We supply builders of small desktop machines. They develop their own heads for printing plastic and dosing paste, and buy the motion frame ready made. They ask for a small delta robot frame: three alike drives that together move work and head past each other in x, y and z, without tilting. Their heads weigh up to 0.5 kg and trail a feed tube and stiff cables. The frame stands on a bench in a dry room, where plastic crumbs fall. People lean on it, switch it off in mid-job and expect it to survive. Fresh work needs a stream of cooling air.

The maker has a general workshop that saws, turns, mills, welds, cuts sheet and prints plastics. Its regular suppliers cast, mould, press, extrude, coat and build circuit boards.

| Need | Target or limit |
|---|---|
| Travel between head and work | 70 mm across, 85 mm high |
| Finished work | up to 0.35 kg |
| Speed | 60 mm/s level, 150 mm/s vertical |
| Smallest commanded height step | 0.02 mm |
| Bench space and height | 300 x 300 mm, 370 mm |
| Mass without head | 4.5 kg at most |
| Hand leaning on top | 150 N |
| Supply, head included | 12 V, 60 W at most |
| Head to be fitted | 16 mm barrel, two M3 screws 50 mm apart, feed fitting 10 mm across from above |
| Power cut at full height, full load | no damage |
| Volume | 100 a year |
| Cost of parts and assembly | 600 euros at most |

---

**1. The head stands still and the work moves**

A hanging delta would swing a 0.5 kg head with its tube and cables. The work weighs 0.35 kg and has no cable. So the head sits fixed in a deck, and a platform below it carries the work.

Swinging arms could push the platform, but their height step changes with the arm's angle. Three carriages on upright rails give the same height step everywhere, so I take those. Each carriage pushes the platform through two parallel rods, 40 mm apart, which keep it level.

Load on a drive: work 0.35, platform with hub 0.2 and rods 0.06 kg make 6.0 N. With the platform 35 mm toward one tower, that tower's rods stand almost upright and take about 85 %, or 5.1 N. Its own carriage, 0.14 kg, adds 1.4 N. The worst drive lifts 6.5 N before friction and acceleration.

**2. Rod length lies between speed and height**

At home the rods span 81.5 - 31.5 = 50 mm sideways, and at the far edge of the work 85 mm.

- A 90 mm rod then stands only 29.6 mm high. Moving level at 60 mm/s asks 60 x 85 / 29.6 = 172 mm/s of the carriage, above the drive's 150.
- A 150 mm rod adds 51 mm to the frame, which then passes 370 mm.
- A 103 mm rod stands 58.2 mm high there and asks 88 mm/s.

With the platform 35 mm toward a tower, that tower's carriage stands 101.9 - 90.0 = 11.9 mm lower than at the centre. So the work space begins 12 mm above home, and the carriage travel follows: 12 + 85 + 90.0 - 58.2 = 129 mm. The ball joints swing asin(35/103) = 20 degrees sideways and allow 25. Bought M4 turnbuckles with nylon ball ends let six rods be set to one length on a jig, which costs less than machining them equal.

**3. Belts, because 150 mm/s is too fast for a screw**

Even a screw of 8 mm lead would turn at 1,125 rpm, where a small stepper on 12 V has little torque left. A GT2 belt on 20 teeth moves 40 mm a turn, so the motor runs at 225 rpm.

A 35 mm stepper holding 0.14 N m gives 0.14 / 0.00637 = 22 N at the belt, and about 15 N running, against 6.5 N. With 200 steps and sixteenth stepping, one microstep is 0.0125 mm.

An M3 screw in each motor mount stands on the deck and lifts the mount, so the belt's tension doesn't hang on friction. I set 12 N a run. That puts 24 N on the shaft, 15.5 mm from the motor's face.

**4. One rail is both column and guide**

Separate columns with ground guides would need 300 guides a year, and crumbs would get into their ball tracks. The cost limit decides for a stock 20 x 40 mm slotted aluminium rail with V edges. Three acetal wheels of 23.5 mm run on it: two 26 mm apart on one side, one opposite on an eccentric nut that sets the preload. Each wheel turns on two shielded 625 bearings.

The 6 mm carriage plate is cut down to 1 mm where the return belt passes. The rod block bridges that groove at the bottom. A toothed jaw and a wedge grip both belt ends, six teeth each.

**5. Light plates, stiff corners**

Base, deck and top plate are 6 mm thick. Beside the bracket screws only 2.0 mm of plate is left, so the material must be tough; brittle acrylic loses. Three aluminium plates would weigh 2.2 kg and take the frame to about 5.0 kg, so deck and top plate are acetal. The base alone is aluminium, because it carries three feet between the towers. A hand on the rim puts about 140 N on one of them. An acetal base would give by about 4 mm there and tilt the frame by 6 degrees; aluminium gives by 0.2 mm.

Acetal alone wouldn't hold the towers square. Milled aluminium brackets, 10 mm high, do that. They have a 39.5 mm gap and sit on seats milled to 39.4 mm, whose shoulders fix the height.

**6. A power cut lets the platform sink**

Belts don't lock. Brakes on three motors would add cost and mass. Instead each belt jaw lands on a 3 mm polyurethane buffer. It takes 0.21 J at about 560 N and yields 0.85 mm. A free fall would bring more: from full height at the centre 1.03 kg x 9.81 x 0.097 m = 0.98 J, or 0.33 J a tower, and about 6.5 x 0.085 = 0.55 J on the tower nearest the work. That would squeeze the buffer by 0.85 x √(0.55 / 0.21) = 1.38 mm and overrun the home switch.

So a relay on the controller shorts the motors' supply rail through a resistor when the 12 V fail, and the motors brake the fall. Its 5 V coil is fed from the input through a 6.8 V Zener diode and lets go at 6.8 + 0.5 = 7.3 V at the latest. The drivers are rated from 8 V up; whether they hold until then is to be tested; if they don't, a 7.5 V diode must let the relay go by 8.0 V. A full load then sinks at about 0.2 m/s.

The home switch below has 1.2 mm of overtravel. The jaw lands 0.2 mm past its trip point, and the block under the buffer slides 1.5 mm each way to set this. The user's stop switch opens the relay's coil, so it brakes the fall in the same way.

**7. No cable moves**

Motors, switches, fan and head all stay on the frame. Switch wires run up a tower slot behind snap-in keepers, and a skirt on the motor mount parts them from the belt at the deck. One clip pinches all seven leads to the deck before they reach the controller at the front.

A 40 mm fan blows through the deck into a duct with a 25 mm mouth, aimed at the axis.

**Making 100 a year without moulds**

- Plates: laser-cut, deck and top from acetal, the base from 6061. Bracket holes in base and deck are jig-drilled, since they lie too near the edges for the beam.
- Towers: sawn rail, with milled seats and tapped holes.
- Brackets, carriages, hub, jaws and wedges: milled 6061. The platform is laser-cut and faced.
- Stop blocks: sawn flat bar with a milled slot.
- Wheels and idlers: turned acetal, bearing seats and running surface in one chucking. Feet: turned acetal. Joint spacers: turned brass.
- Motor mounts, duct, switch holders and clip: sintered nylon. Brass sleeves carry the motor screws' clamp past the mount's nylon floor.
- Bought: motors, pulleys, belts, bearings, rods, slot nuts, switches, fan, driver modules, screws. The controller is etched and assembled as a board.

**Order of assembly**

1. Fit inserts, duct and fan to the deck.
2. Build each carriage on the bench, with its belt clamped in plain view.
3. Fit the stop to each tower, slide the carriage on from above, and add the upper bracket.
4. Put the towers up through the deck. Lay the switch wires in their slots.
5. Hang the belts on the pulleys, screw on the mounts, add the idlers and tension from above.
6. Join rods, hub and platform, then screw the rods to the carriages.
7. Screw the feet to the base. Fit base and switches from below, and tighten the lower brackets with the frame on a flat plate, so that slot nuts and feet bear alike. Then fit clip, controller and top plate.
8. Home, level with the three homing screws, and set the stops.

Tension can be reset through holes in the top plate, once the mount's M5 screw is loosened.

**Check against the brief**

- Travel 70 x 85 mm: met, from 12 to 97 mm above home, with 1.8 mm left under the duct. Were the space to begin at home, the stop would leave the full 70 mm width free over the upper 73 mm only. To use all 85 mm, the nozzle must hang 28 mm below the deck; a longer head takes the excess from the work's height.
- Work 0.35 kg: met, 6.5 N of 15 N.
- Speed: met, 88 mm/s of 150 for level moves; vertical moves use the full 150.
- Height step: met, 0.0125 mm commanded. True accuracy between full steps is to be tested.
- Size: met, about 261 x 258 x 343 mm.
- Mass: met by estimate. Adding up the pieces gives 4.25 kg, which leaves 0.25 kg.
- Hand, 150 N: met by estimate. A 100 mm strip of top plate over 190 mm sees 150 x 190 / 4 / 600 = 12 MPa. With the hand on the rim between towers, 125 - 55 = 70 mm outside their line, it sees 150 x 70 / 600 = 18 MPa; acetal yields at about 65 MPa. Sag is to be tested; the mounts lie 15 mm below. The load reaches the bench through the lower slot nuts, whose ends stand 2.5 mm below the towers, and through three 20 mm feet under the base. On the nuts alone the frame would tip: between towers their ends lie 70 mm from the axis, and a hand on the rim turns it with 150 x 0.055 = 8.3 N m against its weight's 41.7 x 0.07 = 2.9 N m. With the feet, the nearest line over which it can tip lies 106 mm out, and the hand's 150 x 0.019 = 2.9 N m stay below the weight's 41.7 x 0.106 = 4.4 N m.
- Supply: met with a head of up to 40 W, since motors, fan and board take under 20 W (3 x 2 x 1² x 2.7 + 1 + 12 x 0.1 = 18.4 W). A 5 A fuse guards the 12 V input.
- Head: met, a 16 mm seat, two holes 50 mm apart and a 12 mm hole above. Its mounting plate goes under the deck, since leads pass beside the seat on top. The seat is drawn without play, so its fit must still be set. How far the acetal deck gives under 0.5 kg, tube and cables isn't shown and must be worked out before release.
- Power cut: met by estimate for buffers and switches, open for the platform's rim and the belts. From the edge of the work space the carriages land unevenly: the tower nearest the work carries 6.5 N, against 3.4 N from the centre, and may sink twice as fast, at 0.4 m/s. The other two then carry 1.8 N each and sink at about 0.1 m/s. Even if its buffer takes the whole 0.5 x 1.03 x 0.4² = 0.08 J, it yields 0.85 x √(0.08 / 0.21) = 0.52 mm, and the switch lever uses 0.52 + 0.2 = 0.72 of its 1.2 mm. The landing of a full load from the edge is to be tested. The faster carriage also draws the platform toward its tower. At the edge of the work space the rim stands 90 - 85 = 5 mm from that tower's belt, and 5 mm more between the carriages' heights closes this gap, after 5 / (400 - 100) = 0.017 s. The rim then meets the belt at about 0.3 m/s, with 0.5 x 0.61 x 0.3² = 0.03 J, and rubs along it on the way down. Whether belt and rods bear this is to be tested; if not, the platform needs a soft edge.
- Cooling air: to be tested. The stream's centre crosses the axis 11 mm below the highest work plane, so the nozzle gets its upper edge. Should that cool too little, the duct must aim higher.
- Dry room with crumbs: shielded bearings and open V edges; wear is to be tested.
- Cost at 100 a year: not costed. Stock rail, bought rods and the absence of moulds serve it, but parts and assembly must be priced against the 600 euros before release.

No stop limits the carriages at the top: the controller alone keeps the platform inside its space. This stays open: after lost steps the platform can press on duct or head with 3 x 22 = 66 N, and whether they bear it has yet to be worked out. There are no encoders either, so the frame must home again after every power cut.

design.py (build123d, millimetres) builds the pieces and their assembly, and ends with product, the parts list, where each made piece names the folder of its shop programs. Its other words: bodies: what moves as one, the first standing still; joins: how the copies of a body hold; joints: a tree, each at 0 in the pose drawn; stops: copies that meet at the end of a range; loops: pins that close a linkage; couples: gears, screws, belts and cables; followers: pushed along until they touch; cables: drawn only; order: each copy with the way it comes from, and how far; show: about six seconds of the product at work; yearly: how many are made in a year; spec: the ratings, loads, sizes and flows of such a product; drives: what moves each axis; tools: tool points with their payload. Part 1 of 3:

FILE: design.py
"""Inverted linear delta: three belt-driven carriages lift a round platform on six rods."""
import math

from build123d import *


# Places on a tower are (u, r, z): across the tower, out from the machine's axis, and up from the floor.
TOWERS = {"A": 0, "B": 120, "C": 240}  # rear, front left, front right

# Tower: 20 x 40 slotted rail with two 90 degree V edges, for M5 slot nuts
TOWER_R, TOWER_Z, TOWER_L = 110, 2.5, 332
RAIL_W, RAIL_D, RAIL_CORNER = 40, 20, 1.5
FACE_R, BACK_R = TOWER_R - RAIL_D / 2, TOWER_R + RAIL_D / 2
SLOT_U, SLOT_W, SLOT_LIP, SLOT_MARK = 10, 6, 2, 0.3
SLOT_ROOM, SLOT_DEPTH, SLOT_WEB = 11, 6.5, 1.1
CORE_D, CORE_TAP, RAIL_WALL, RAIL_THROAT = 4.2, 12, 3, 5.8
VEE_U, VEE_TIP, VEE_H = 22.9, 0.7, 2.4
SEAT_W, SEAT_BACK, SEAT_PLAY, SEAT_CUTTER, FOOT_CHAMFER = 39.4, 0.5, 0.1, 10, 0.5  # the brackets' milled seats

# Plates
PLATE_T, BASE_Z, DECK_Z = 6, 12.5, 264.5
TOP_Z, DECK_TOP = TOWER_Z + TOWER_L, DECK_Z + PLATE_T
DISC_R, LOBE_R, BLEND = 119.5, 130, 6.3
BASE_LOBE_W, DECK_LOBE_W, TOP_D, TAB_W = 80, 76, 250, 110
TAB_Y = -120
RAIL_PLAY, WINDOW_CORNER, VEE_WINDOW_W = 0.25, 1, 4.5
BASE_WINDOW_W, DECK_WINDOW_W, DECK_WINDOW_R = 25, 20, 85
INSERT_D, INSERT_L = 4, 6  # M3 heat-set insert
HEAD_D, HEAD_PITCH, FEED_D = 16, 50, 12  # seat of a groove-mount print head and way for its feed tube
M3_CLEAR, M5_CLEAR = 3.4, 5.5
FOOT_R, FOOT_D = 108.5, 20  # three feet between the towers keep the frame from tipping

# Tower bracket and slot nuts
BRACKET_W, BRACKET_H, BRACKET_END_R, BRACKET_CORNER, BRACKET_TIP = 61, 10, 104, 8, 2
BRACKET_GAP, BRACKET_MOUTH, RELIEF_D, RELIEF_IN = SEAT_W + SEAT_PLAY, 1, 4.5, 1.4
BRACKET_BOLTS = [(-25.5, 117), (0, 125), (25.5, 117)]
BRACKET_LEVELS = [BASE_Z - BRACKET_H, DECK_Z - BRACKET_H]
NUT_L, NUT_W, NUT_T, NUT_CHAMFER = 15, 10, 1.6, 2
NUT_RIB = (5.8, 8, 1.2)  # the guide in the slot's mouth
NUT_BALL_D, NUT_BALL_AT, NUT_BARREL = 3, -5.2, (1.8, 3.6)  # the sprung ball that keeps a loose nut in its place

# Belt drive: GT2, 6 wide, on 20 teeth
BELT_PITCH, BELT_W, PULLEY_TEETH, BELT_R = 2, 6, 20, 93
BELT_T = 0.63  # the belt's back; its 0.75 teeth are left off
PULLEY_D, PULLEY_HUB_D, PULLEY_HUB_L, PULLEY_FACE, PULLEY_FLANGE = 12.2, 16, 7.5, 7, 1.5
GAP_D, GAP_DEPTH = 1.2, 0.75  # the room for one belt tooth
PULLEY_R = BELT_R - PULLEY_FACE / 2 - PULLEY_HUB_L
IDLER_Z, IDLER_W, IDLER_D, IDLER_FLANGE_D, IDLER_FLANGE = BASE_Z + PLATE_T / 2, 10, 17.5, 21, 1.5
IDLER_R = BELT_R - IDLER_W / 2  # pulley and idler both keep the belt within 0.5 of its plane
IDLER_SPACER, IDLER_WASHERS = (8, 5.2, 2), 2  # outside, bore, length
IDLER_BORE = 8.6  # the rib between the bearings centres the spacer for the axle
JACK_U, JACK_L, JACK_ACCESS = 13.5, 25, 6.2  # the screw in the motor mount that stands on the deck and tensions the belt
JACK_NUT_Z, JACK_SLOT, JACK_BOSS, JACK_ROOF = 289.5, (5.7, 4.2), (8, 9, 13), 3  # its lock nut's top, the nut's slot, and their boss

# Motor: NEMA 14 face, four M3 on a 26 square, 22 pilot, 5 shaft
MOTOR_Z, MOTOR_W, MOTOR_L, MOTOR_CAP, MOTOR_CORNER = 291.5, 35, 36, 8, 3.7
MOTOR_BOLTS, PILOT_D, PILOT_H, MOTOR_TAP = 26, 22, 2, 5.5
MOTOR_NOTCH, MOTOR_NOTCH_DEPTH, LEAD_W, LEAD_T, LEAD_H, LEAD_AT = 8, 2.5, 5, 2, 2.8, 33
SHAFT_D, SHAFT_L, SHAFT_FLAT, ROTOR_D = 5, 20, 2, 18
MOUNT_W, MOUNT_H, MOUNT_D, MOUNT_CORNER = 38, 36, 22.5, 3
MOUNT_TAB_H, MOUNT_TAB_T, MOUNT_RIB_W, MOUNT_RIB_D, MOUNT_BLEND, MOUNT_BOLT_Z = 10, 3.3, 9, 6, 2.5, 23
MOUNT_FLOOR, MOUNT_WALL, MOUNT_BELT_W, KEY_W, KEY_H = 3, 1.8, 16.6, 5.6, 1.5
LIMITER, LIMITER_FLANGE = (4.5, 3.2, MOUNT_FLOOR), (6, 0.5)  # brass sleeves take the motor screws' clamp past the nylon floor
SKIRT_T, SKIRT_H = 1.2, 7  # the mount's skirt reaches into the deck's window and keeps wires off the belt
MOTOR_R = FACE_R - MOUNT_D

# Carriage; its own origin is the middle of its inner face
CARRIAGE_R, CARRIAGE_Z = 87.5, 53.5
CARRIAGE_W, CARRIAGE_H, CARRIAGE_T, LONE_CORNER, PAIR_CORNER = 80, 42, 6, 6, 8
WHEEL_U, WHEEL_PITCH, AXLE_HOLE = 32.5, 26, 5.3
WHEELS = [(WHEEL_U, WHEEL_PITCH / 2), (WHEEL_U, -WHEEL_PITCH / 2), (-WHEEL_U, 0)]
BLOCK_W, BLOCK_H, BLOCK_D, BLOCK_CHAMFER, NOSE_D, NOSE_W = 28, 12, 10, 1.5, 16, 8
BLOCK_Z = (BLOCK_H - CARRIAGE_H) / 2
PAD_U, PAD_W, PAD_H, PAD_T = -7, 20, 24, 1.2
CLAMP_Z, CLAMP_PITCH_U, CLAMP_PITCH_Z, CLAMP_SLIDE = (CARRIAGE_H - PAD_H) / 2, 9, 12, 2.6
WEDGE_U, JAW_U = PAD_U - CLAMP_PITCH_U / 2, PAD_U + CLAMP_PITCH_U / 2
WEDGE_SLOT_U = WEDGE_U - 1  # the wedge backs off to let the belt in, and seats before its screws reach the slots' ends
GROOVE_FLOOR, POCKET_LEFT, POCKET_RIGHT, POCKET_END, POCKET_CORNER = 2.4, -14.3, 1.5, -5, 1.5
GROOVES = [(-7, 5, GROOVE_FLOOR), (8, 6, 1)]  # middle, width and floor of the ways for the belt's clamped and return runs
JAW_GAPS, JAW_H, HEEL_U, HEEL_PLAY = 12, 9.3, 5, 0.3  # six teeth for each end of the belt
JAW_L = JAW_GAPS * BELT_PITCH
WEDGE_H, WEDGE_ANGLE, BELT_SQUEEZE = 6.3, 30, 0.1  # seated on the pocket's floor, the wedge squeezes the belt's back by a sixth
HOMING_U, HOMING_R, HOMING_Z, HOMING_HEAD_D, HOMING_HEAD_H = 6.4, 74.5, 29.3, 9.5, 4.5

# Lower stop, on the rail between the belt's runs. It slides in its slot to follow the homing screw, and is set so that the jaw lands
# 0.2 past the switch's trip point. The braked fall after a power cut brings 0.08 J at most; 0.21 J would squeeze the buffer by 0.85
# at 560 N: the lever goes 1.05 into its 1.2 of overtravel, and the two screws hold 800 N by friction.
STOP_U, STOP_W, STOP_T, STOP_H, STOP_PITCH, STOP_GAP, BUFFER_T = 1, 10, 5, 18, 6.5, 0.2, 3
STOP_ADJUST, STOP_SINK_W, STOP_SINK = 1.5, 6.2, 1.8  # its range each way, and the room for the screws' heads
STOP_SLOT = STOP_PITCH + 2 * STOP_ADJUST
STOP_TOP = CARRIAGE_Z + CLAMP_Z - JAW_L / 2 - STOP_GAP - BUFFER_T
STOP_BOLTS = [(side * STOP_PITCH - STOP_H) / 2 for side in (-1, 1)]  # below the block's top

# Wheels
WHEEL_D, WHEEL_W, WHEEL_ROOT = 23.5, 7.5, 0.5
WHEEL_BORE = 10.6  # the rib between the bearings centres the shim for the axle
B625, B695 = (5, 16, 5), (5, 13, 4)  # bore, outside, width
SHIM, BEARING_PRESS, LEAD_IN = 1, 0.06, 0.3
WHEEL_PRELOAD = 0.04  # how far the eccentric nut presses each wheel onto its rail
ECCENTRIC_AF, ECCENTRIC_H, ECCENTRICITY = 8, 4, 0.6
ECCENTRIC_D, ECCENTRIC_L, ECCENTRIC_HOLE = 7.1, 3, 7.2

# Rods
ROD_L, ROD_U, LOWER_R, UPPER_R = 103, 20, 81.5, 31.5
LOWER_Z = CARRIAGE_Z + BLOCK_Z
UPPER_Z = LOWER_Z + math.sqrt(ROD_L**2 - (LOWER_R - UPPER_R) ** 2)
ROD_D, ROD_PITCH, COLLAR_AF, COLLAR_L = 4, 0.7, 6, 6
TURNBUCKLE_L, ROD_THREAD, END_BORE = 78, 11, 3.2
BALL_D, BALL_W, BALL_NECK, BALL_BORE = 7, 6, 4.2, 3.05
EYE_D, EYE_T, SHANK_D, SHANK_FROM, SHANK_TO = 10, 3, 6, 10.5, 21.5  # the shoulder stands back to leave the full swing
JOINT_SPACER = (5, 3.1, ROD_U - BLOCK_W / 2 - BALL_W / 2)
SPIGOT_D, SPIGOT_L, RECESS_D, RECESS_L = 3.95, 1.5, 4, 1.8  # its spigot keeps a spacer in line until the screw is in
JOINT_HOLE, BALL_SWING = 3.1, 25  # the swing is sideways; about its screw a ball turns freely

# Hub and platform
HUB_T, HUB_ARM_R, HUB_ROOT_R, HUB_FILLET, HUB_BEVEL = 12, 37, 27, 3.5, 3
HUB_BORE, HUB_BOLT_R, HUB_TAP = 28, 21, 9
PLATFORM_D, PLATFORM_T, PLATFORM_Z = 100, 5, UPPER_Z + HUB_T / 2
HUB_SINK_D, HUB_SINK, FILM_T = 6.5, 4.5, 0.3

# Home switch: subminiature, 19.8 x 6.4, holes 9.5 apart; its own origin lies between the holes, on the holder
SWITCH_U, SWITCH_R, SWITCH_Z = 0.4, 72.3, 9.2
SWITCH_L, SWITCH_T, SWITCH_H, SWITCH_FOOT, SWITCH_PITCH, SWITCH_HOLE = 19.8, 6.4, 10.2, 2.9, 9.5, 2.4
TERMINALS, TERMINAL_L = (-8.1, 0, 7.6), 3
LEVER_PIVOT, LEVER_W, ROLLER_D = (-8, 8.4), 3.6, 4.8
CHEEK_W, CHEEK_T, ROLLER_PIN = 2.8, 0.3, 1.4
OVERTRAVEL = 1.2  # what the roller may go past its trip point
HOLDER_L, HOLDER_T, HOLDER_H = 24, 6, 6.4
HOLDER_BOLT_U, HOLDER_SINK_D, HOLDER_SINK = 9, 4.2, 2.1

# Fan (40 x 10, holes on a 32 square) and duct; their own x points away from the machine's axis
FAN_ANGLE, FAN_R, FAN_W, FAN_H, FAN_BOLTS = 30, 55, 40, 10, 32
FAN_BORE, FAN_HUB, FAN_BLADES = 38, 20, 7
FLANGE_L, FLANGE_T, FLANGE_BOLTS = 52, 1.8, [(23.2, 17), (-23.2, -17)]
DUCT_WASHER = (6, 3.2, 0.5)  # under head and nut
DUCT_L, DUCT_EDGE, DUCT_PIVOT, DUCT_TURN, DUCT_FACE, DUCT_FLAT = 39, 2, -21.8, 60, 36.6, 9
MOUTH_D, MOUTH_LIP, MOUTH_AT = 25, 1.2, 22.4
DUCT_WAY = [(0, 21.8, 36), (20, 22, 34), (40, 22.4, 30), (DUCT_TURN, MOUTH_AT, MOUTH_D)]  # angle, distance from the pivot, bore
DUCT_PLAY, TAPPING_PILOT, FAN_PILOT_L = 0.3, 2.2, 7.2

# Controller; its own origin is the middle of its underside
BOARD_W, BOARD_T = 100, 1.6
BOARD_D, BOARD_Y, BOARD_CORNER, BOARD_HOLE = 62, -86, 2, 3.2
BOARD_BOLTS = [(x, y) for x in (-38, 38) for y in (-26.5, 26.5)]
BOARD_SPACER, M3_WASHER = (5, 3.1, 6), (7, 3.2, 0.5)
BOARD_Z = DECK_TOP + BOARD_SPACER[2]
PIN_PITCH, PH_PITCH, TERMINAL_PITCH, DRIVER_ROWS = 2.54, 2, 3.5, 12.7
DRIVERS = [(-23 + 20.9 * k, 9.5) for k in range(4)]  # towers B, A and C, and a filament feeder
SOCKET_Y, SOCKET_PITCH = 24.7, 9.5  # side-entry JST PH sockets along the back edge
SOCKETS = {name: (k - 3) * SOCKET_PITCH for k, name in enumerate(["switch B", "motor B", "switch A", "motor A", "fan", "motor C", "switch C"])}
TERMINAL_AT, HEAD_PLUG_AT, FEEDER_AT, USB_AT, POWER_SWITCH_AT = (-44, 2), (-34.3, -11.5), (37, -1.5), (44.6, -14), (-21, -25.5)
HEADERS = [(-1.3, -28, 3), (6.5, -24, 3), (14.5, -28, 3), (21.3, -24, 2), (27, -28, 2)]  # x, y, pins
RELAY_AT, RELAY_SIZE = (-15, -11), (19, 15.5, 15.5)
RELAY_PINS = [(-7.1, 0), (-5.1, -6), (-5.1, 6), (7.1, -6), (7.1, 6)]
DRIVER_L, DRIVER_W, DRIVER_H, PIN_TIP, PIN_TAIL = 20.3, 15.2, 8.5, 1.6, 1.8
STRIP_PIN, STRIP_HOLE = 0.64, 1  # the square pin of a 2.54 strip, and its plated hole
HEAD_PLUG_W, HEAD_PLUG_H, HEAD_PLUG_FOOT, HEAD_PLUG_PITCH, RISER_X = 8, 18.6, 2.4, 3.6, -2.2
PH_BACK, PH_DEPTH, PH_H, PH_SIDE, PH_WALL = 1.35, 7.6, 4.8, 1.95, 0.6  # JST PH socket
PH_ROOM, PH_PLUG_L, PH_KEY, PH_GRIP = 4.85, 6.85, 1.6, 0.06  # JST PH plug

# Wiring: 26 AWG
WIRE_D, WIRE_PITCH, WIRE_BEND, WIRE_U, WIRE_SLOT_R = 1.1, 1.2, 5, -11, 104.5
WIRE_Z, GROMMET_Z, FAN_LEAD_Z = DECK_TOP + WIRE_D / 2, MOTOR_Z - MOTOR_W / 2 - 2, DECK_TOP + 3.5
KEEPER_LEVELS, KEEPER_L, KEEPER_T, KEEPER_BARB, KEEPER_GRIP = (16, 85, 145, 205), 12, 0.5, 0.35, 0.03
CLIP_Y, CLIP_W, CLIP_D, CLIP_H, CLIP_GRIP, CLIP_PLAY = -30.5, 53, 7, 3.5, 0.2, 0.3
CLIP_BOLTS = [(-13.6, 0), (13.6, 0)]
# Each lead passes the clip in line with its socket, but the two outer pairs lie against their motors' leads.
LANES = {**SOCKETS, "switch B": SOCKETS["motor B"] - 3 * WIRE_PITCH, "switch C": SOCKETS["motor C"] + 3 * WIRE_PITCH}
SLEEVE, SLEEVE_R = (3.2, 2.4, 12), 86.5  # it binds a switch's two wires beside the idler

UP, DOWN, OUT, IN, RIGHT, LEFT = (0, 0, 1), (0, 0, -1), (0, 1, 0), (0, -1, 0), (1, 0, 0), (-1, 0, 0)
ON_FLOOR, FROM_TOP = (Align.CENTER, Align.CENTER, Align.MIN), (Align.CENTER, Align.CENTER, Align.MAX)


def sin(degrees):
    return math.sin(math.radians(degrees))


def cos(degrees):
    return math.cos(math.radians(degrees))


def tan(degrees):
    return math.tan(math.radians(degrees))


def turned(points, degrees):
    return [(x * cos(degrees) - y * sin(degrees), x * sin(degrees) + y * cos(degrees)) for x, y in points]


def on_towers(points):
    return [p for angle in TOWERS.values() for p in turned(points, angle)]


def outline(points, mode=Mode.ADD):
    """Draws a face through the corners in the open sketch, whichever way round they run."""
    area = sum(a[0] * b[1] - a[1] * b[0] for a, b in zip(points, points[1:] + points[:1]))
    return Polygon(*(points if area > 0 else points[::-1]), align=None, mode=mode)


def turning(profile):
    """A round piece about z from its (radius, z) corners."""
    with BuildPart() as piece:
        with BuildSketch(Plane.XZ):
            outline(profile)
        revolve(axis=Axis.Z)
    return piece.part


def facing(y):
    """The plane at y whose sketch axes are x and z; it looks toward -y."""
    return Plane.XZ.offset(-y)


# ---------------------------------------------------------------- frame


def slot_section():
    """A T-slot that opens toward +y, about the core hole behind it."""
    face, floor = RAIL_D / 2, RAIL_D / 2 - SLOT_DEPTH
    half = [(SLOT_W / 2, face), (SLOT_W / 2, face - SLOT_LIP), (SLOT_ROOM / 2, face - SLOT_LIP),
            (SLOT_ROOM / 2, SLOT_ROOM / 2 + SLOT_WEB), (floor - SLOT_WEB, floor), (SLOT_MARK, floor)]
    return half + [(0, floor - SLOT_MARK)] + [(-x, y) for x, y in reversed(half)]


def rail_section():
    face, floor = RAIL_D / 2, RAIL_D / 2 - SLOT_DEPTH
    vee = [(RAIL_W / 2, -VEE_H), (VEE_U - VEE_H, -VEE_H), (VEE_U - VEE_TIP / 2, -VEE_TIP / 2),
           (VEE_U - VEE_TIP / 2, VEE_TIP / 2), (RAIL_W / 2, VEE_U - RAIL_W / 2)]
    quarter = [(SLOT_U - floor, floor - SLOT_WEB), (RAIL_THROAT / 2, SLOT_U - SLOT_WEB - RAIL_THROAT / 2), (RAIL_THROAT / 2, face - RAIL_WALL)]
    half = [(x, -y) for x, y in reversed(quarter)] + quarter
    with BuildSketch() as rail:
        Rectangle(RAIL_W, RAIL_D)
        fillet(rail.vertices().group_by(Axis.Y)[-1], RAIL_CORNER)
        for side in (1, -1):
            outline([(side * x, y - face) for x, y in vee])
        for u, angle in (-SLOT_U, 0), (SLOT_U, 0), (-SLOT_U, 90), (SLOT_U, -90), (-SLOT_U, 180):
            outline([(u + x, y) for x, y in turned(slot_section(), angle)], Mode.SUBTRACT)
        outline([(SLOT_U - SLOT_MARK, -face), (SLOT_U + SLOT_MARK, -face), (SLOT_U, SLOT_MARK - face)], Mode.SUBTRACT)
        outline([(SLOT_U + x, -y) for x, y in slot_section()[2:-2] if abs(x) > SLOT_MARK], Mode.SUBTRACT)  # closed void
        outline(half + [(-x, -y) for x, y in half], Mode.SUBTRACT)  # middle void
        with Locations((-SLOT_U, 0), (SLOT_U, 0)):
            Circle(CORE_D / 2, mode=Mode.SUBTRACT)
    return rail.sketch


SEAT_Y, SEAT_END_Y = RAIL_D / 2 - SEAT_BACK, BRACKET_END_R - TOWER_R - 2 * SEAT_PLAY
# From and to along the tower: the lower bracket stops under its seat's shoulder, and the upper one rests on its own.
SEATS = [(level - TOWER_Z, level - TOWER_Z + BRACKET_H + play) for level, play in zip(BRACKET_LEVELS, (0, SEAT_PLAY))]


def make_tower():
    with BuildPart() as tower:
        extrude(rail_section(), TOWER_L)
        for start, end in SEATS:
            with Locations((0, SEAT_Y, start)):
                Box(RAIL_W, SEAT_BACK, end - start, align=(Align.CENTER, Align.MIN, Align.MIN), mode=Mode.SUBTRACT)
            with BuildSketch(facing(SEAT_END_Y)):
                with Locations(*[(side * (SEAT_W + SEAT_CUTTER) / 2, (start + end) / 2) for side in (-1, 1)]):
                    SlotCenterToCenter(end - start, SEAT_CUTTER, rotation=90)
            extrude(amount=-RAIL_D, mode=Mode.SUBTRACT)
        # the foot's lead-in to the lower bracket
        with BuildSketch(facing(SEAT_END_Y)):
            for side in (-1, 1):
                outline([(side * SEAT_W / 2, 0), (side * SEAT_W / 2, FOOT_CHAMFER), (side * (SEAT_W / 2 - FOOT_CHAMFER), 0)])
        extrude(amount=-RAIL_D, mode=Mode.SUBTRACT)
        with BuildSketch(Plane.YZ):
            outline([(SEAT_Y, 0), (SEAT_Y, FOOT_CHAMFER), (SEAT_Y - FOOT_CHAMFER, 0)])
        extrude(amount=RAIL_W / 2, both=True, mode=Mode.SUBTRACT)
        with Locations(*[facing(-RAIL_D / 2) * Pos(STOP_U, STOP_TOP + z - TOWER_Z) for z in STOP_BOLTS]):
            Hole(3 / 2, RAIL_D / 2)  # M3 through the inner wall for the lower stop
        with Locations((SLOT_U, 0, TOWER_L)):
            Hole(5 / 2, CORE_TAP)  # M5 for the top plate
        with Locations(facing(-RAIL_D / 2) * Pos(0, IDLER_Z - TOWER_Z)):
            Hole(5 / 2)  # M5 through both walls for the idler's axle
    return tower.part


def lobed_disc(lobe_w, tab=False):
    with BuildSketch() as disc:
        Circle(DISC_R)
        with Locations(*[Rot(0, 0, angle) for angle in TOWERS.values()]):
            Rectangle(lobe_w, LOBE_R, align=(Align.CENTER, Align.MIN))
        if tab:
            Rectangle(TAB_W, -TAB_Y, align=(Align.CENTER, Align.MAX))
        fillet([v for v in disc.vertices() if abs(v.Y) > 1], BLEND)
    return disc.sketch


def tower_window(width, reach):
    """Room for a tower and, inside it, for the belt."""
    with BuildSketch() as window:
        with Locations((0, TOWER_R)):
            RectangleRounded(RAIL_W + 2 * RAIL_PLAY, RAIL_D + 2 * RAIL_PLAY, WINDOW_CORNER)
        with Locations(*[(side * (VEE_U + RAIL_PLAY - VEE_WINDOW_W / 2), FACE_R) for side in (-1, 1)]):
            RectangleRounded(VEE_WINDOW_W, 2 * (VEE_H + WINDOW_CORNER), WINDOW_CORNER)
        with Locations((0, TOWER_R)):
            RectangleRounded(width, TOWER_R - reach, WINDOW_CORNER, align=(Align.CENTER, Align.MAX))
    return window.sketch


def base_blank():
    window = tower_window(BASE_WINDOW_W, SWITCH_R)
    with BuildSketch() as blank:
        add(lobed_disc(BASE_LOBE_W))
        for angle in TOWERS.values():
            add(window, rotation=angle, mode=Mode.SUBTRACT)
    return blank.sketch


HOLDER_BOLTS = [(side * HOLDER_BOLT_U, SWITCH_R - HOLDER_T / 2) for side in (-1, 1)]
FEET = on_towers([(0, -FOOT_R)])


def make_base_plate():
    with BuildPart() as plate:
        extrude(base_blank(), PLATE_T)
        with Locations(*on_towers(BRACKET_BOLTS), *FEET):
            Hole(M5_CLEAR / 2)
        with Locations(*on_towers(HOLDER_BOLTS)):
            Hole(2 / 2)  # M2
    return plate.part


def make_foot():
    """It reaches from the bench to the base plate, level with the ends of the lower slot nuts"""
    with BuildPart() as foot:
        Cylinder(FOOT_D / 2, BASE_Z, align=ON_FLOOR)
        Hole(5 / 2)  # M5
    return foot.part


def deck_blank():
    window = tower_window(DECK_WINDOW_W, DECK_WINDOW_R)
    with BuildSketch() as blank:
        add(lobed_disc(DECK_LOBE_W, tab=True))
        for angle in TOWERS.values():
            add(window, rotation=angle, mode=Mode.SUBTRACT)
        with Locations(Rot(0, 0, FAN_ANGLE) * Pos(FAN_R, 0)):
            RectangleRounded(DUCT_L + 2 * DUCT_PLAY, FAN_W + 2 * DUCT_PLAY, DUCT_EDGE, mode=Mode.SUBTRACT)
        Circle(HEAD_D / 2, mode=Mode.SUBTRACT)
    return blank.sketch


DUCT_BOLTS = turned([(FAN_R + x, y) for x, y in FLANGE_BOLTS], FAN_ANGLE)
BOARD_POSTS = [(x, BOARD_Y + y) for x, y in BOARD_BOLTS]
CLIP_POSTS = [(x, CLIP_Y + y) for x, y in CLIP_BOLTS]
HEAD_BOLTS = [(-HEAD_PITCH / 2, 0), (HEAD_PITCH / 2, 0)]
CORD_TIE = [(-62, BOARD_Y + TERMINAL_AT[1] + y) for y in (-4, 4)]  # a tie through them relieves the supply's cord


def make_deck():
    with BuildPart() as deck:
        extrude(deck_blank(), PLATE_T)
        with Locations(*on_towers(BRACKET_BOLTS)):
            Hole(M5_CLEAR / 2)
        with Locations(*DUCT_BOLTS, *HEAD_BOLTS, *CORD_TIE):
            Hole(M3_CLEAR / 2)
        with Locations(*BOARD_POSTS):
            Hole(INSERT_D / 2)
        with Locations(*CLIP_POSTS):
            Hole(TAPPING_PILOT / 2)
    return deck.part


def top_blank():
    with BuildSketch() as blank:
        Circle(TOP_D / 2)
        Circle(FEED_D / 2, mode=Mode.SUBTRACT)
        with Locations(*on_towers([(SLOT_U, TOWER_R)])):
            Circle(M5_CLEAR / 2, mode=Mode.SUBTRACT)
        with Locations(*on_towers([(JACK_U, BELT_R)])):
            Circle(JACK_ACCESS / 2, mode=Mode.SUBTRACT)  # a driver's way to the tension screw
    return blank.sketch


def make_top_plate():
    with BuildPart() as plate:
        extrude(top_blank(), PLATE_T)
    return plate.part


RELIEFS = [(side * (SEAT_W / 2 - RELIEF_IN), SEAT_Y - RELIEF_IN) for side in (-1, 1)]


def bracket_outline():
    """The U about the tower's middle."""
    with BuildSketch() as u_shape:
        with Locations((0, BRACKET_END_R - TOWER_R)):
            Rectangle(BRACKET_W, LOBE_R - BRACKET_END_R, align=(Align.CENTER, Align.MIN))
        fillet(u_shape.vertices().group_by(Axis.Y)[-1], BRACKET_CORNER)
        fillet(u_shape.vertices().group_by(Axis.Y)[0], BRACKET_TIP)
        Rectangle(BRACKET_GAP, 2 * SEAT_Y, mode=Mode.SUBTRACT)
        chamfer(u_shape.vertices().group_by(Axis.Y)[0].sort_by(Axis.X)[1:3], BRACKET_MOUTH)
    return u_shape.sketch


def make_bracket():
    with BuildPart() as bracket:
        extrude(bracket_outline(), BRACKET_H)
        with Locations(*RELIEFS):
            Hole(RELIEF_D / 2)
        with Locations(*[(u, r - TOWER_R) for u, r in BRACKET_BOLTS]):
            Hole(5 / 2)  # M5
        with Locations(*[facing(SEAT_Y) * Pos(u, BRACKET_H / 2) for u in (-SLOT_U, SLOT_U)]):
            Hole(M5_CLEAR / 2)
        with Locations(Plane.YZ * Pos(0, BRACKET_H / 2)):
            Hole(M5_CLEAR / 2)
    return bracket.part


# ---------------------------------------------------------------- drive


def make_motor_mount():
    """z runs along the motor's shaft from its face; y is down."""
    room_w, room_h = MOUNT_W - 2 * MOUNT_WALL, MOUNT_H - 2 * MOUNT_WALL
    top, belt, nut_top = -MOUNT_H / 2, BELT_R - MOTOR_R, MOTOR_Z - JACK_NUT_Z
    with BuildPart() as mount:
        with BuildSketch():
            RectangleRounded(MOUNT_W, MOUNT_H, MOUNT_CORNER)
        extrude(amount=MOUNT_D)
        with BuildSketch(Plane.XY.offset(MOUNT_D)):
            with Locations((0, -MOUNT_TAB_H / 2)):
                RectangleRounded(MOUNT_W, MOUNT_H + MOUNT_TAB_H, MOUNT_CORNER)
        extrude(amount=-MOUNT_TAB_T)
        with BuildSketch(Plane.YZ):
            with Locations((top, MOUNT_D - MOUNT_TAB_T)):
                Rectangle(MOUNT_TAB_H, MOUNT_RIB_D, align=Align.MAX)
        extrude(amount=MOUNT_RIB_W / 2, both=True)
        foot = mount.edges().filter_by_position(Axis.Y, top - 0.01, top + 0.01).filter_by_position(Axis.X, -MOUNT_RIB_W, MOUNT_RIB_W)
        fillet(foot.filter_by_position(Axis.Z, 1, MOUNT_D - MOUNT_TAB_T - 1), MOUNT_BLEND)
        with Locations(*[(-SLOT_U, side * (MOUNT_H - MOUNT_WALL) / 2, MOUNT_D) for side in (-1, 1)]):
            Box(KEY_W, MOUNT_WALL, KEY_H, align=ON_FLOOR)  # keys in the tower's slot
        with BuildSketch(Plane.XY.offset(MOUNT_FLOOR)):
            RectangleRounded(room_w, room_h, MOUNT_CORNER - MOUNT_WALL)
        extrude(amount=MOUNT_D, mode=Mode.SUBTRACT)
        # the skirt, and the belt's way through it
        with Locations((0, (MOUNT_H + SKIRT_H) / 2, MOUNT_D)):
            Box(MOUNT_BELT_W + 2 * SKIRT_T, SKIRT_H, MOUNT_D - belt + BELT_W + SKIRT_T, align=FROM_TOP)
        fillet(mount.edges().filter_by(Axis.Y).filter_by_position(Axis.Y, MOUNT_H / 2, MOUNT_H).group_by(Axis.Z)[0], SKIRT_T)
        with Locations((0, MOUNT_H / 2, belt - BELT_W)):
            Box(MOUNT_BELT_W, MOUNT_H, MOUNT_D, align=ON_FLOOR, mode=Mode.SUBTRACT)
        # the tension screw's boss; its lock nut slides in from the rail's side
        with Locations((room_w / 2, nut_top - JACK_ROOF, MOUNT_D)):
            Box(*JACK_BOSS, align=(Align.MAX, Align.MIN, Align.MAX))
        with BuildSketch(facing(nut_top)):
            with Locations((JACK_U, belt)):
                RegularPolygon(JACK_SLOT[0] / 2, 6, major_radius=False, rotation=90)
                Rectangle(JACK_SLOT[0], MOUNT_D, align=(Align.CENTER, Align.MIN))
        extrude(amount=-JACK_SLOT[1], mode=Mode.SUBTRACT)
        with Locations(facing(top) * Pos(JACK_U, belt)):
            CounterBoreHole(M3_CLEAR / 2, JACK_ACCESS / 2, MOUNT_H / 4)
        with Locations((0, 0, MOUNT_FLOOR)):
            Hole((PILOT_D + 0.3) / 2, MOUNT_FLOOR)
            with GridLocations(MOTOR_BOLTS, MOTOR_BOLTS, 2, 2):
                Hole(LIMITER[0] / 2, MOUNT_FLOOR)
        with Locations((-SLOT_U, -MOUNT_BOLT_Z)):
            Hole(M5_CLEAR / 2)
    return mount.part


def make_limiter():
    """Its flange lies on z = 0"""
    outside, bore, length = LIMITER
    with BuildPart() as limiter:
        Cylinder(outside / 2, length, align=FROM_TOP)
        Cylinder(LIMITER_FLANGE[0] / 2, LIMITER_FLANGE[1], align=ON_FLOOR)
        Hole(bore / 2)
    return limiter.part


def motor_section(inset=0.0):
    with BuildSketch() as section:
        Rectangle(MOTOR_W - 2 * inset, MOTOR_W - 2 * inset)
        chamfer(section.vertices(), MOTOR_CORNER)
    return section.sketch


def motor_back(inset):
    """The back face, less the four corner recesses of the tie screws."""
    with BuildSketch() as back:
        Rectangle(MOTOR_W - 2 * inset, MOTOR_W - 2 * inset)
        with GridLocations(MOTOR_W, MOTOR_W, 2, 2):
            RectangleRounded(2 * MOTOR_NOTCH, 2 * MOTOR_NOTCH, MOTOR_CORNER, mode=Mode.SUBTRACT)
    return back.sketch


MOTOR_RIM, TIE_D = 0.4, 2.6


def make_motor_frame():
    """Both end bells and their tie screws; the face is z = 0, and y is down."""
    seat = MOTOR_NOTCH_DEPTH - MOTOR_L
    with BuildPart() as frame:
        extrude(motor_section(), -MOTOR_CAP)
        Cylinder(PILOT_D / 2, PILOT_H, align=ON_FLOOR)
        extrude(Pos(0, 0, seat) * motor_back(MOTOR_RIM), -MOTOR_NOTCH_DEPTH)
        with Locations((0, 0, seat)):
            with GridLocations(MOTOR_BOLTS, MOTOR_BOLTS, 2, 2):
                Cylinder(TIE_D / 2, -seat - MOTOR_CAP, align=ON_FLOOR)
                Cylinder(TIE_D, MOTOR_NOTCH_DEPTH - MOTOR_RIM, align=FROM_TOP)
        extrude(Pos(0, 0, seat) * motor_section(MOTOR_RIM), -MOTOR_RIM)
        with Locations((0, 0, -MOTOR_L)):
            with GridLocations(MOTOR_BOLTS, MOTOR_BOLTS, 2, 2):
                for angle in (0, 90):
                    Box(TIE_D, 0.6, 1.5, rotation=(0, 0, angle), align=ON_FLOOR, mode=Mode.SUBTRACT)
        with GridLocations(MOTOR_BOLTS, MOTOR_BOLTS, 2, 2):
            Hole(3 / 2, MOTOR_TAP)
        with Locations((0, 0, PILOT_H)):
            Hole((SHAFT_D + 0.1) / 2, MOTOR_L + PILOT_H - MOTOR_RIM)
    return frame.part


def make_motor_stator():
    seat = MOTOR_NOTCH_DEPTH - MOTOR_L
    with BuildPart() as stator:
        extrude(Pos(0, 0, -MOTOR_CAP) * motor_section(), seat + MOTOR_CAP)
        extrude(Pos(0, 0, seat) * (motor_back(0) - motor_back(MOTOR_RIM)), -MOTOR_NOTCH_DEPTH)
        with Locations((0, MOTOR_W / 2 + LEAD_H / 2, -LEAD_AT)):
            Box(LEAD_W, LEAD_H, LEAD_T)  # the leads' grommet
        Hole((ROTOR_D + 0.4) / 2)
        with GridLocations(MOTOR_BOLTS, MOTOR_BOLTS, 2, 2):
            Hole(TIE_D / 2)
    return stator.part


def make_motor_rotor():
    with BuildPart() as rotor:
        with Locations((0, 0, SHAFT_L)):
            Cylinder(SHAFT_D / 2, SHAFT_L + MOTOR_L - 1, align=FROM_TOP)
        with Locations((0, 0, -MOTOR_CAP - 0.2)):
            Cylinder(ROTOR_D / 2, MOTOR_L - MOTOR_CAP - MOTOR_NOTCH_DEPTH - 0.4, align=FROM_TOP)
        with Locations((0, -SHAFT_FLAT, PILOT_H + 1)):
            Box(SHAFT_D, SHAFT_D, SHAFT_L, align=(Align.CENTER, Align.MAX, Align.MIN), mode=Mode.SUBTRACT)
    return rotor.part


def make_pulley():
    teeth_to = PULLEY_HUB_L + PULLEY_FACE
    with BuildPart() as pulley:
        Cylinder(PULLEY_HUB_D / 2, PULLEY_HUB_L, align=ON_FLOOR)
        with BuildSketch(Plane.XY.offset(PULLEY_HUB_L)):
            Circle(PULLEY_D / 2)
            with PolarLocations(PULLEY_D / 2 - GAP_DEPTH + GAP_D / 2, PULLEY_TEETH):
                Circle(GAP_D / 2, mode=Mode.SUBTRACT)
        extrude(amount=PULLEY_FACE)
        with Locations((0, 0, teeth_to)):
            Cylinder(PULLEY_HUB_D / 2, PULLEY_FLANGE, align=ON_FLOOR)
        Hole((SHAFT_D + 0.02) / 2)
        with Locations(facing(0) * Pos(0, PULLEY_HUB_L / 2)):
            Cylinder(3 / 2, PULLEY_HUB_D, align=ON_FLOOR, mode=Mode.SUBTRACT)
    return pulley.part


def belt_loop(out):
    """The face inside the belt, grown by out, in (u, z): the clamped run is plumb down to the carriage's foot."""
    top, foot, knee = PULLEY_D / 2 + out, IDLER_D / 2 + out, Vector(-PULLEY_D / 2 - out, CARRIAGE_Z - CARRIAGE_H / 2)
    lean = math.degrees(math.asin((foot - top) / (MOTOR_Z - IDLER_Z)))
    way = knee - Vector(0, IDLER_Z)
    leaves = math.degrees(math.atan2(way.Y, way.X) + math.acos(foot / way.length))
    at = lambda z, radius, angle: (radius * cos(angle), z + radius * sin(angle))
    with BuildSketch() as loop:
        with BuildLine():
            over = ThreePointArc(at(MOTOR_Z, top, lean), at(MOTOR_Z, top, 90), at(MOTOR_Z, top, 180))
            under = ThreePointArc(at(IDLER_Z, foot, leaves), at(IDLER_Z, foot, 270), at(IDLER_Z, foot, lean))
            Polyline(over @ 1, knee, under @ 0)
            Line(under @ 1, over @ 0)
        make_face()
    return loop.sketch


def make_belt():
    with BuildPart() as belt:
        extrude(facing(0) * (belt_loop(BELT_T) - belt_loop(0)), BELT_W / 2, both=True)
    return belt.part


def twin_bearing_bore(bearing, width, gap, rib_bore):
    """The (radius, z) corners of two bearing seats with a rib between, from +z to -z."""
    seat = (bearing[1] - BEARING_PRESS) / 2
    half = [(seat + LEAD_IN, width / 2), (seat, width / 2 - LEAD_IN), (seat, gap / 2), (rib_bore / 2, gap / 2)]
    return half + [(r, -z) for r, z in reversed(half)]


def make_idler():
    flange = [(IDLER_D / 2, IDLER_W / 2 - IDLER_FLANGE), (IDLER_FLANGE_D / 2, IDLER_W / 2 - IDLER_FLANGE), (IDLER_FLANGE_D / 2, IDLER_W / 2)]
    with BuildPart() as idler:
        with BuildSketch(Plane.XZ):
            outline([(r, -z) for r, z in reversed(flange)] + flange + twin_bearing_bore(B695, IDLER_W, IDLER_SPACER[2], IDLER_BORE))
        revolve(axis=Axis.Z)
    return idler.part


def spacer(outside, bore, length):
    with BuildPart() as tube:
        Cylinder(outside / 2, length, align=ON_FLOOR)
        Hole(bore / 2)
    return tube.part


def make_joint_spacer():
    """Its shoulder is z = 0. The ball's neck bears on the whole flat end; the ball's bore and the screw's chamfer lead the screw in."""
    outside, bore, length = JOINT_SPACER
    with BuildPart() as piece:
        Cylinder(outside / 2, length, align=ON_FLOOR)
        Cylinder(SPIGOT_D / 2, SPIGOT_L, align=FROM_TOP)
        Hole(bore / 2)
    return piece.part


# ---------------------------------------------------------------- carriage

BELT_BACK, BELT_FACE = -PULLEY_D / 2 - BELT_T, -PULLEY_D / 2
POCKET_SLOPE = (CARRIAGE_T - GROOVE_FLOOR) * tan(WEDGE_ANGLE)
CLAMP_LEVELS = [CLAMP_Z - CLAMP_PITCH_Z / 2, CLAMP_Z + CLAMP_PITCH_Z / 2]
ECCENTRIC_AT = (-WHEEL_U, ECCENTRICITY)  # at mid setting, so that the nut can both tighten and free the wheels


def spigot_recess():
    """The room for a joint spacer's spigot, with the drill's cone, which leads the screw on."""
    return turning([(0, 0), (RECESS_D / 2, 0), (RECESS_D / 2, -RECESS_L), (0, -RECESS_L - RECESS_D / 2 / tan(59))])


def carriage_outline():
    with BuildSketch() as plate:
        Rectangle(CARRIAGE_W, CARRIAGE_H)
        fillet(plate.vertices().group_by(Axis.X)[0], LONE_CORNER)
        fillet(plate.vertices().group_by(Axis.X)[-1], PAIR_CORNER)
    return plate.sketch


def make_carriage():
    side, top = BLOCK_W / 2, CARRIAGE_H / 2
    with BuildPart() as carriage:
        extrude(facing(CARRIAGE_T) * carriage_outline(), CARRIAGE_T)
        with BuildSketch(facing(0)):
            with Locations((PAD_U, CLAMP_Z)):
                Rectangle(PAD_W, PAD_H)
        extrude(amount=PAD_T)
        # rod block, with a nose for the homing screw
        with BuildSketch(Plane.XY.offset(-top)):
            outline([(-side, 0), (-side, BLOCK_CHAMFER - BLOCK_D), (BLOCK_CHAMFER - side, -BLOCK_D), (0, -BLOCK_D),
                     (0, -NOSE_D), (NOSE_W, -NOSE_D), (side, side - NOSE_W - NOSE_D), (side, 0)])
        extrude(amount=BLOCK_H)
        with Locations(Plane.YZ * Pos(LOWER_R - CARRIAGE_R, BLOCK_Z)):
            Hole(JOINT_HOLE / 2)
        with Locations(*[Plane((way * side, LOWER_R - CARRIAGE_R, BLOCK_Z), z_dir=(way, 0, 0)) for way in (-1, 1)]):
            add(spigot_recess(), mode=Mode.SUBTRACT)
        with Locations((HOMING_U, HOMING_R - CARRIAGE_R)):
            Hole(3 / 2)  # M3
        # the belt's two ways and the clamp's pocket, in the back
        for middle, width, floor in GROOVES:
            with Locations((middle, floor, 0)):
                Box(width, CARRIAGE_T, CARRIAGE_H, align=(Align.CENTER, Align.MIN, Align.CENTER), mode=Mode.SUBTRACT)
        with BuildSketch(facing(GROOVE_FLOOR)):
            with Locations((POCKET_LEFT, POCKET_END)):
                RectangleRounded(POCKET_RIGHT - POCKET_LEFT, CARRIAGE_H, POCKET_CORNER, align=Align.MIN)
        extrude(amount=-CARRIAGE_T, mode=Mode.SUBTRACT)
        with BuildSketch(Plane.XY.offset(POCKET_END + POCKET_CORNER)):
            outline([(POCKET_LEFT, GROOVE_FLOOR), (POCKET_LEFT, CARRIAGE_T), (POCKET_LEFT - POCKET_SLOPE, CARRIAGE_T)])
        extrude(amount=CARRIAGE_H, mode=Mode.SUBTRACT)
        with Locations(facing(CARRIAGE_T) * Pos(POCKET_LEFT, POCKET_END + POCKET_CORNER)):
            Cone(POCKET_SLOPE, 0, CARRIAGE_T - GROOVE_FLOOR, align=ON_FLOOR, mode=Mode.SUBTRACT)
        # clamp screws: two holes for the jaw, two slots in which the wedge can slide
        with BuildSketch(facing(-PAD_T)):
            with Locations(*[(JAW_U, level) for level in CLAMP_LEVELS]):
                Circle(M3_CLEAR / 2)
            with Locations(*[(WEDGE_SLOT_U, level) for level in CLAMP_LEVELS]):
                SlotCenterToCenter(CLAMP_SLIDE, M3_CLEAR)
        extrude(amount=-PAD_T - CARRIAGE_T, mode=Mode.SUBTRACT)
        with Locations(*[facing(0) * Pos(u, z) for u, z in WHEELS[:2]]):
            CounterSinkHole(AXLE_HOLE / 2, AXLE_HOLE / 2 + LEAD_IN, counter_sink_angle=90)
        with Locations(facing(0) * Pos(*ECCENTRIC_AT)):
            Hole(ECCENTRIC_HOLE / 2)
    return carriage.part


# Both jaws lie about their screws, with z toward the tower and y down.
JAW_FACE, JAW_BACK = BELT_FACE - JAW_U, POCKET_RIGHT - JAW_U
HEEL_BACK, HEEL_Z = HEEL_U - JAW_U, CARRIAGE_T - GROOVE_FLOOR + HEEL_PLAY
JAW_TEETH = [(JAW_FACE + GAP_DEPTH - GAP_D / 2, (k - (JAW_GAPS - 1) / 2) * BELT_PITCH) for k in range(JAW_GAPS)]
JAW_BOLTS = [(0, -CLAMP_PITCH_Z / 2), (0, CLAMP_PITCH_Z / 2)]
WEDGE_FACE, WEDGE_BACK = BELT_BACK + BELT_SQUEEZE - WEDGE_U, POCKET_LEFT - POCKET_SLOPE - WEDGE_U
WEDGE_SLOPE_H = CARRIAGE_T - GROOVE_FLOOR


def make_belt_jaw():
    """The toothed jaw in whose middle the belt's ends butt; its heel lands on the lower stop"""
    with BuildPart() as jaw:
        with BuildSketch(Plane.XZ):
            outline([(JAW_FACE, 0), (JAW_BACK, 0), (JAW_BACK, HEEL_Z), (HEEL_BACK, HEEL_Z), (HEEL_BACK, JAW_H), (JAW_FACE, JAW_H)])
        extrude(amount=JAW_L / 2, both=True)
        with Locations(*JAW_TEETH):
            Hole(GAP_D / 2)
        with Locations(*JAW_BOLTS):
            Hole(3 / 2)  # M3
    return jaw.part


def make_belt_wedge():
    """Its screws draw it down the pocket's slope until it seats on the floor, with the belt's teeth shut in the jaw"""
    with BuildPart() as wedge:
        with BuildSketch(Plane.XZ):
            outline([(WEDGE_FACE, 0), (WEDGE_FACE, WEDGE_H), (WEDGE_BACK, WEDGE_H), (WEDGE_BACK, WEDGE_SLOPE_H),
                     (WEDGE_BACK + WEDGE_SLOPE_H * tan(WEDGE_ANGLE), 0)])
        extrude(amount=JAW_L / 2, both=True)
        with Locations(*JAW_BOLTS):
            Hole(3 / 2)  # M3
    return wedge.part


def make_stop_block():
    """About the middle of its top face, on which the buffer sticks"""
    with BuildPart() as block:
        Box(STOP_W, STOP_T, STOP_H, align=FROM_TOP)
        for width, depth in (STOP_SINK_W, STOP_SINK), (M3_CLEAR, STOP_T):
            with BuildSketch(facing(-STOP_T / 2)):
                with Locations((0, -STOP_H / 2)):
                    SlotCenterToCenter(STOP_SLOT, width, rotation=90)
            extrude(amount=-depth, mode=Mode.SUBTRACT)
    return block.part


def make_stop_buffer():
    with BuildPart() as buffer:
        Box(STOP_W, STOP_T, BUFFER_T, align=ON_FLOOR)
    return buffer.part


WHEEL_VEE = WHEEL_U - VEE_U + WHEEL_PRELOAD  # the radius at which the groove's flanks would meet


def make_wheel():
    rim = [(WHEEL_VEE + WHEEL_ROOT / 2, WHEEL_ROOT / 2), (WHEEL_D / 2, WHEEL_D / 2 - WHEEL_VEE), (WHEEL_D / 2, WHEEL_W / 2)]
    with BuildPart() as wheel:
        with BuildSketch(Plane.XZ):
            outline([(r, -z) for r, z in reversed(rim)] + rim + twin_bearing_bore(B625, WHEEL_W, SHIM, WHEEL_BORE))
        revolve(axis=Axis.Z)
    return wheel.part


def make_eccentric_nut():
    with BuildPart() as eccentric:
        with BuildSketch():
            RegularPolygon(ECCENTRIC_AF / 2, 6, major_radius=False)
        extrude(amount=ECCENTRIC_H)
        Cone(ECCENTRIC_AF / 2 + ECCENTRIC_H / tan(30), ECCENTRIC_AF / 2 - LEAD_IN / 2, ECCENTRIC_H, align=ON_FLOOR, mode=Mode.INTERSECT)
        Cylinder(ECCENTRIC_D / 2, ECCENTRIC_L, align=FROM_TOP)
        chamfer(eccentric.edges().group_by(Axis.Z)[0], LEAD_IN / 2)
        with Locations((ECCENTRICITY, 0)):
            Hole(5 / 2)  # M5
    return eccentric.part


def make_homing_screw():
    with BuildPart() as thumb:
        with BuildSketch():
            Circle(HOMING_HEAD_D / 2)
            with PolarLocations(HOMING_HEAD_D / 2, 20):
                Rectangle(0.4, 0.4, rotation=45, mode=Mode.SUBTRACT)
        extrude(amount=HOMING_HEAD_H)
        Cylinder(3 / 2, 16, align=FROM_TOP)
    return thumb.part


# ---------------------------------------------------------------- rods and platform

COLLAR_CONE = (COLLAR_AF / cos(30) - ROD_D) / 2


def make_turnbuckle():
    """M4, right-handed at the top and left-handed at the bottom."""
    end, collar = TURNBUCKLE_L / 2, COLLAR_L / 2
    half = [(0, end), (ROD_D / 2 - 0.5, end), (ROD_D / 2, end - 0.5), (ROD_D / 2, collar + COLLAR_CONE / 2), (ROD_D / 2 + COLLAR_CONE, collar - COLLAR_CONE / 2)]
    with BuildPart() as rod:
        with BuildSketch(Plane.XZ):
            outline(half + [(r, -z) for r, z in reversed(half)])
        revolve(axis=Axis.Z)
        with BuildSketch():
            RegularPolygon(COLLAR_AF / 2, 6, major_radius=False)
        extrude(amount=end, both=True, mode=Mode.INTERSECT)
    return rod.part


def make_ball_end():
    """The eye about its ball; the shank runs along z, the screw along x."""
    neck = SHANK_FROM - 2
    with BuildPart() as end:
        with BuildSketch(Plane.YZ):
            with BuildLine():
                eye = CenterArc((0, 0), EYE_D / 2, 155, 230)
                Polyline(eye @ 1, (SHANK_D / 2 - 1, SHANK_FROM), (1 - SHANK_D / 2, SHANK_FROM), eye @ 0)
            make_face()
        extrude(amount=EYE_T / 2, both=True)
        chamfer([e for e in end.edges().filter_by(Plane.YZ) if e.center().Z < SHANK_FROM - 0.01], 0.8)
        with BuildSketch(Plane.XZ):
            outline([(0, neck), (SHANK_D / 2 - 1, neck), (SHANK_D / 2, SHANK_FROM), (SHANK_D / 2, SHANK_TO), (0, SHANK_TO)])
        revolve(axis=Axis.Z)
        Sphere(BALL_D / 2 + 0.02, rotation=(0, 90, 0), mode=Mode.SUBTRACT)
        with Locations((0, 0, SHANK_TO)):
            Hole(END_BORE / 2, SHANK_TO - SHANK_FROM - 1)
    return end.part

def make_ball():
    with BuildPart() as ball:
        with BuildSketch(Plane.XZ):
            Circle(BALL_D / 2)
            Rectangle(BALL_NECK, BALL_W)
            with Locations((BALL_BORE / 2, 0)):
                Rectangle(BALL_D, BALL_W, align=(Align.MIN, Align.CENTER), mode=Mode.INTERSECT)
        revolve(axis=Axis.Z)
    return ball.part


HUB_BOLTS = on_towers([(0, HUB_BOLT_R)])
HUB_BEVEL_W = HUB_BEVEL * tan(30)
HUB_BEVEL_ANGLE = 30  # between a bevel's foot and the arm's end face


def hub_outline():
    side = BLOCK_W / 2
    with BuildSketch() as star:
        outline(on_towers([(side, HUB_ROOT_R), (side, HUB_ARM_R), (-side, HUB_ARM_R), (-side, HUB_ROOT_R)]))
        fillet([v for v in star.vertices() if math.hypot(v.X, v.Y) < HUB_ARM_R], HUB_FILLET)
    return star.sketch


def make_hub():
    with BuildPart() as hub:
        extrude(hub_outline(), HUB_T / 2, both=True)
        Hole(HUB_BORE / 2)
        with Locations(*[Pos(x, y, -HUB_T / 2) * Rot(180, 0, 0) for x, y in HUB_BOLTS]):
            CounterBoreHole(M3_CLEAR / 2, HUB_SINK_D / 2, HUB_SINK)  # the platform is screwed on from below
        for angle in TOWERS.values():
            for side in (-1, 1):
                arm = Rot(0, 0, angle)
                with Locations(arm * Plane((side * BLOCK_W / 2, UPPER_R, 0), z_dir=(side, 0, 0)).location):
                    Hole(3 / 2, HUB_TAP)  # M3
                    add(spigot_recess(), mode=Mode.SUBTRACT)
                # the corner is bevelled to clear the rod's shank
                corner = arm * Pos(side * BLOCK_W / 2, HUB_ARM_R, -HUB_T / 2) * Rot(0, 0, 90 - side * HUB_BEVEL_ANGLE)
                with BuildSketch(Plane(corner * Rot(90, 0, 0))):
                    outline([(0, 0), (0, HUB_BEVEL), (-HUB_BEVEL_W, 0)])
                extrude(amount=2 * HUB_BEVEL, both=True, mode=Mode.SUBTRACT)
    return hub.part


def make_platform():
    with BuildPart() as platform:
        Cylinder(PLATFORM_D / 2, PLATFORM_T, align=ON_FLOOR)
        with Locations(*HUB_BOLTS):
            Hole(3 / 2)  # M3
    return platform.part


def make_film():
    with BuildPart() as film:
        Cylinder(PLATFORM_D / 2, FILM_T, align=ON_FLOOR)
    return film.part


# ---------------------------------------------------------------- home switch

SWITCH_BOLTS = [-SWITCH_PITCH / 2, SWITCH_PITCH / 2]
ROLLER = (HOMING_U - SWITCH_U, HOMING_Z - HOMING_HEAD_H - ROLLER_D / 2 - SWITCH_Z)
PIVOT_D = 1


def make_switch():
    with BuildPart() as switch:
        with Locations((0, 0, -SWITCH_FOOT)):
            Box(SWITCH_L, SWITCH_T, SWITCH_H, align=(Align.CENTER, Align.MIN, Align.MIN))
        with Locations((LEVER_PIVOT[0], 0, LEVER_PIVOT[1])):
            Box(3, SWITCH_T, 2.4, align=(Align.CENTER, Align.MIN, Align.CENTER))
        with Locations((LEVER_PIVOT[0], SWITCH_T / 2, SWITCH_H - SWITCH_FOOT)):
            Box(3, LEVER_W + 0.2, 3, align=ON_FLOOR, mode=Mode.SUBTRACT)
        with Locations(facing(0) * Pos(*LEVER_PIVOT)):
            Hole(PIVOT_D / 2 + 0.03)
        with Locations(*[facing(0) * Pos(x, 0) for x in SWITCH_BOLTS]):
            Hole(SWITCH_HOLE / 2)
        with Locations(*[(x, SWITCH_T / 2, -SWITCH_FOOT) for x in TERMINALS]):
            Box(0.6, 1.6, TERMINAL_L, align=FROM_TOP)
    return switch.part


def make_switch_lever():
    knee = (ROLLER[0], ROLLER[1] - ROLLER_D / 2)
    with BuildPart() as lever:
        with BuildSketch(facing(SWITCH_T / 2)):
            outline([LEVER_PIVOT, knee, (knee[0], knee[1] + 0.4), (LEVER_PIVOT[0], LEVER_PIVOT[1] + 0.4)])
            with Locations(ROLLER):
                Circle(ROLLER_D / 2)
        extrude(amount=LEVER_W / 2, both=True)
        with BuildSketch(facing(SWITCH_T / 2)):
            with Locations(ROLLER):
                Circle(CHEEK_W / 2)
                Rectangle(CHEEK_W, ROLLER_D / 2, align=(Align.CENTER, Align.MAX))
        extrude(amount=LEVER_W / 2 + CHEEK_T, both=True)
        with Locations(facing(SWITCH_T / 2) * Pos(*ROLLER)):
            Cylinder(ROLLER_PIN / 2, LEVER_W + 4 * CHEEK_T)
        with Locations(facing(SWITCH_T / 2) * Pos(*LEVER_PIVOT)):
            Cylinder(PIVOT_D / 2, SWITCH_T)
    return lever.part


def make_switch_holder():
    """About the middle of its top face."""
    with BuildPart() as holder:
        Box(HOLDER_L, HOLDER_T, HOLDER_H, align=FROM_TOP)
        with Locations(*[facing(0) * Pos(SWITCH_U + x, SWITCH_Z - BASE_Z) for x in SWITCH_BOLTS]):
            Hole(SWITCH_HOLE / 2)
        with Locations(*[Pos(side * HOLDER_BOLT_U, 0, -HOLDER_H) * Rot(180, 0, 0) for side in (-1, 1)]):
            CounterBoreHole(SWITCH_HOLE / 2, HOLDER_SINK_D / 2, HOLDER_SINK)
    return holder.part


# ---------------------------------------------------------------- air


def duct_plane(angle, distance):
    """A section of the elbow, swung down about its inner corner; it looks downstream."""
    return Plane((DUCT_PIVOT + distance * cos(angle), 0, -distance * sin(angle)), x_dir=(0, 1, 0), z_dir=(-sin(angle), 0, -cos(angle)))


def make_duct():
    """About the fan's axis, with the deck's top at z = 0."""
    back, slope = DUCT_L / 2, 90 - DUCT_TURN
    tip = (DUCT_PIVOT + DUCT_FACE * cos(DUCT_TURN), -DUCT_FACE * sin(DUCT_TURN))
    knee = (tip[0] + DUCT_FLAT * cos(slope), tip[1] + DUCT_FLAT * sin(slope))
    bend = (back - knee[0]) / (1 - sin(slope))
    with BuildPart() as duct:
        with BuildSketch(Plane.XZ):
            with BuildLine():
                heel = JernArc(knee, (cos(slope), sin(slope)), bend, DUCT_TURN)
                Polyline(heel @ 1, (back, FLANGE_T), (-back, FLANGE_T), (-back, (DUCT_PIVOT + back) * tan(DUCT_TURN)), tip, knee)
            make_face()
        extrude(amount=FAN_W / 2, both=True)
        fillet([e for e in duct.edges().filter_by(Plane.XZ) if abs(e.center().Y) > 1 and e.center().Z < FLANGE_T - 0.01], DUCT_EDGE)
        Box(FLANGE_L, FAN_W, FLANGE_T, align=ON_FLOOR)
        with Locations(duct_plane(DUCT_TURN, MOUTH_AT)):
            Cylinder(MOUTH_D / 2 + MOUTH_LIP, MOUTH_LIP, align=ON_FLOOR)
        for angle, distance, bore in DUCT_WAY:
            with BuildSketch(duct_plane(angle, distance)):
                Circle(bore / 2)
        loft(mode=Mode.SUBTRACT)
        Cylinder(DUCT_WAY[0][2] / 2, FLANGE_T, align=ON_FLOOR, mode=Mode.SUBTRACT)
        with Locations(duct_plane(DUCT_TURN, MOUTH_AT)):
            Cylinder(MOUTH_D / 2, MOUTH_LIP, align=ON_FLOOR, mode=Mode.SUBTRACT)
        with Locations((0, 0, FLANGE_T)):
            with GridLocations(FAN_BOLTS, FAN_BOLTS, 2, 2):
                Hole(TAPPING_PILOT / 2, FAN_PILOT_L)
            with Locations(*FLANGE_BOLTS):
                Hole(M3_CLEAR / 2, FLANGE_T)
    return duct.part


def make_fan():
    with BuildPart() as fan:
        Box(FAN_W, FAN_W, FAN_H, align=ON_FLOOR)
        Hole(FAN_BORE / 2)
        Cylinder(FAN_HUB / 2, 1.5, align=ON_FLOOR)
        for angle in (45, -45):
            Box(FAN_W, 2, 1.5, rotation=(0, 0, angle), align=ON_FLOOR)
        Cylinder(3, FAN_H - 3, align=ON_FLOOR)
        with GridLocations(FAN_BOLTS, FAN_BOLTS, 2, 2):
            Hole(M3_CLEAR / 2)
    return fan.part


def make_fan_rotor():
    with BuildPart() as rotor:
        with Locations((0, 0, 2)):
            Cylinder(FAN_HUB / 2, FAN_H - 2.5, align=ON_FLOOR)
        with Locations((0, 0, FAN_H / 2 + 0.7)):
            with PolarLocations(FAN_HUB / 2 - 2, FAN_BLADES):
                Box((FAN_BORE - FAN_HUB) / 2 + 1, 9, 0.8, rotation=(40, 0, 0), align=(Align.MIN, Align.CENTER, Align.CENTER))
        Cylinder(3.05, FAN_H - 3, align=ON_FLOOR, mode=Mode.SUBTRACT)
    return rotor.part
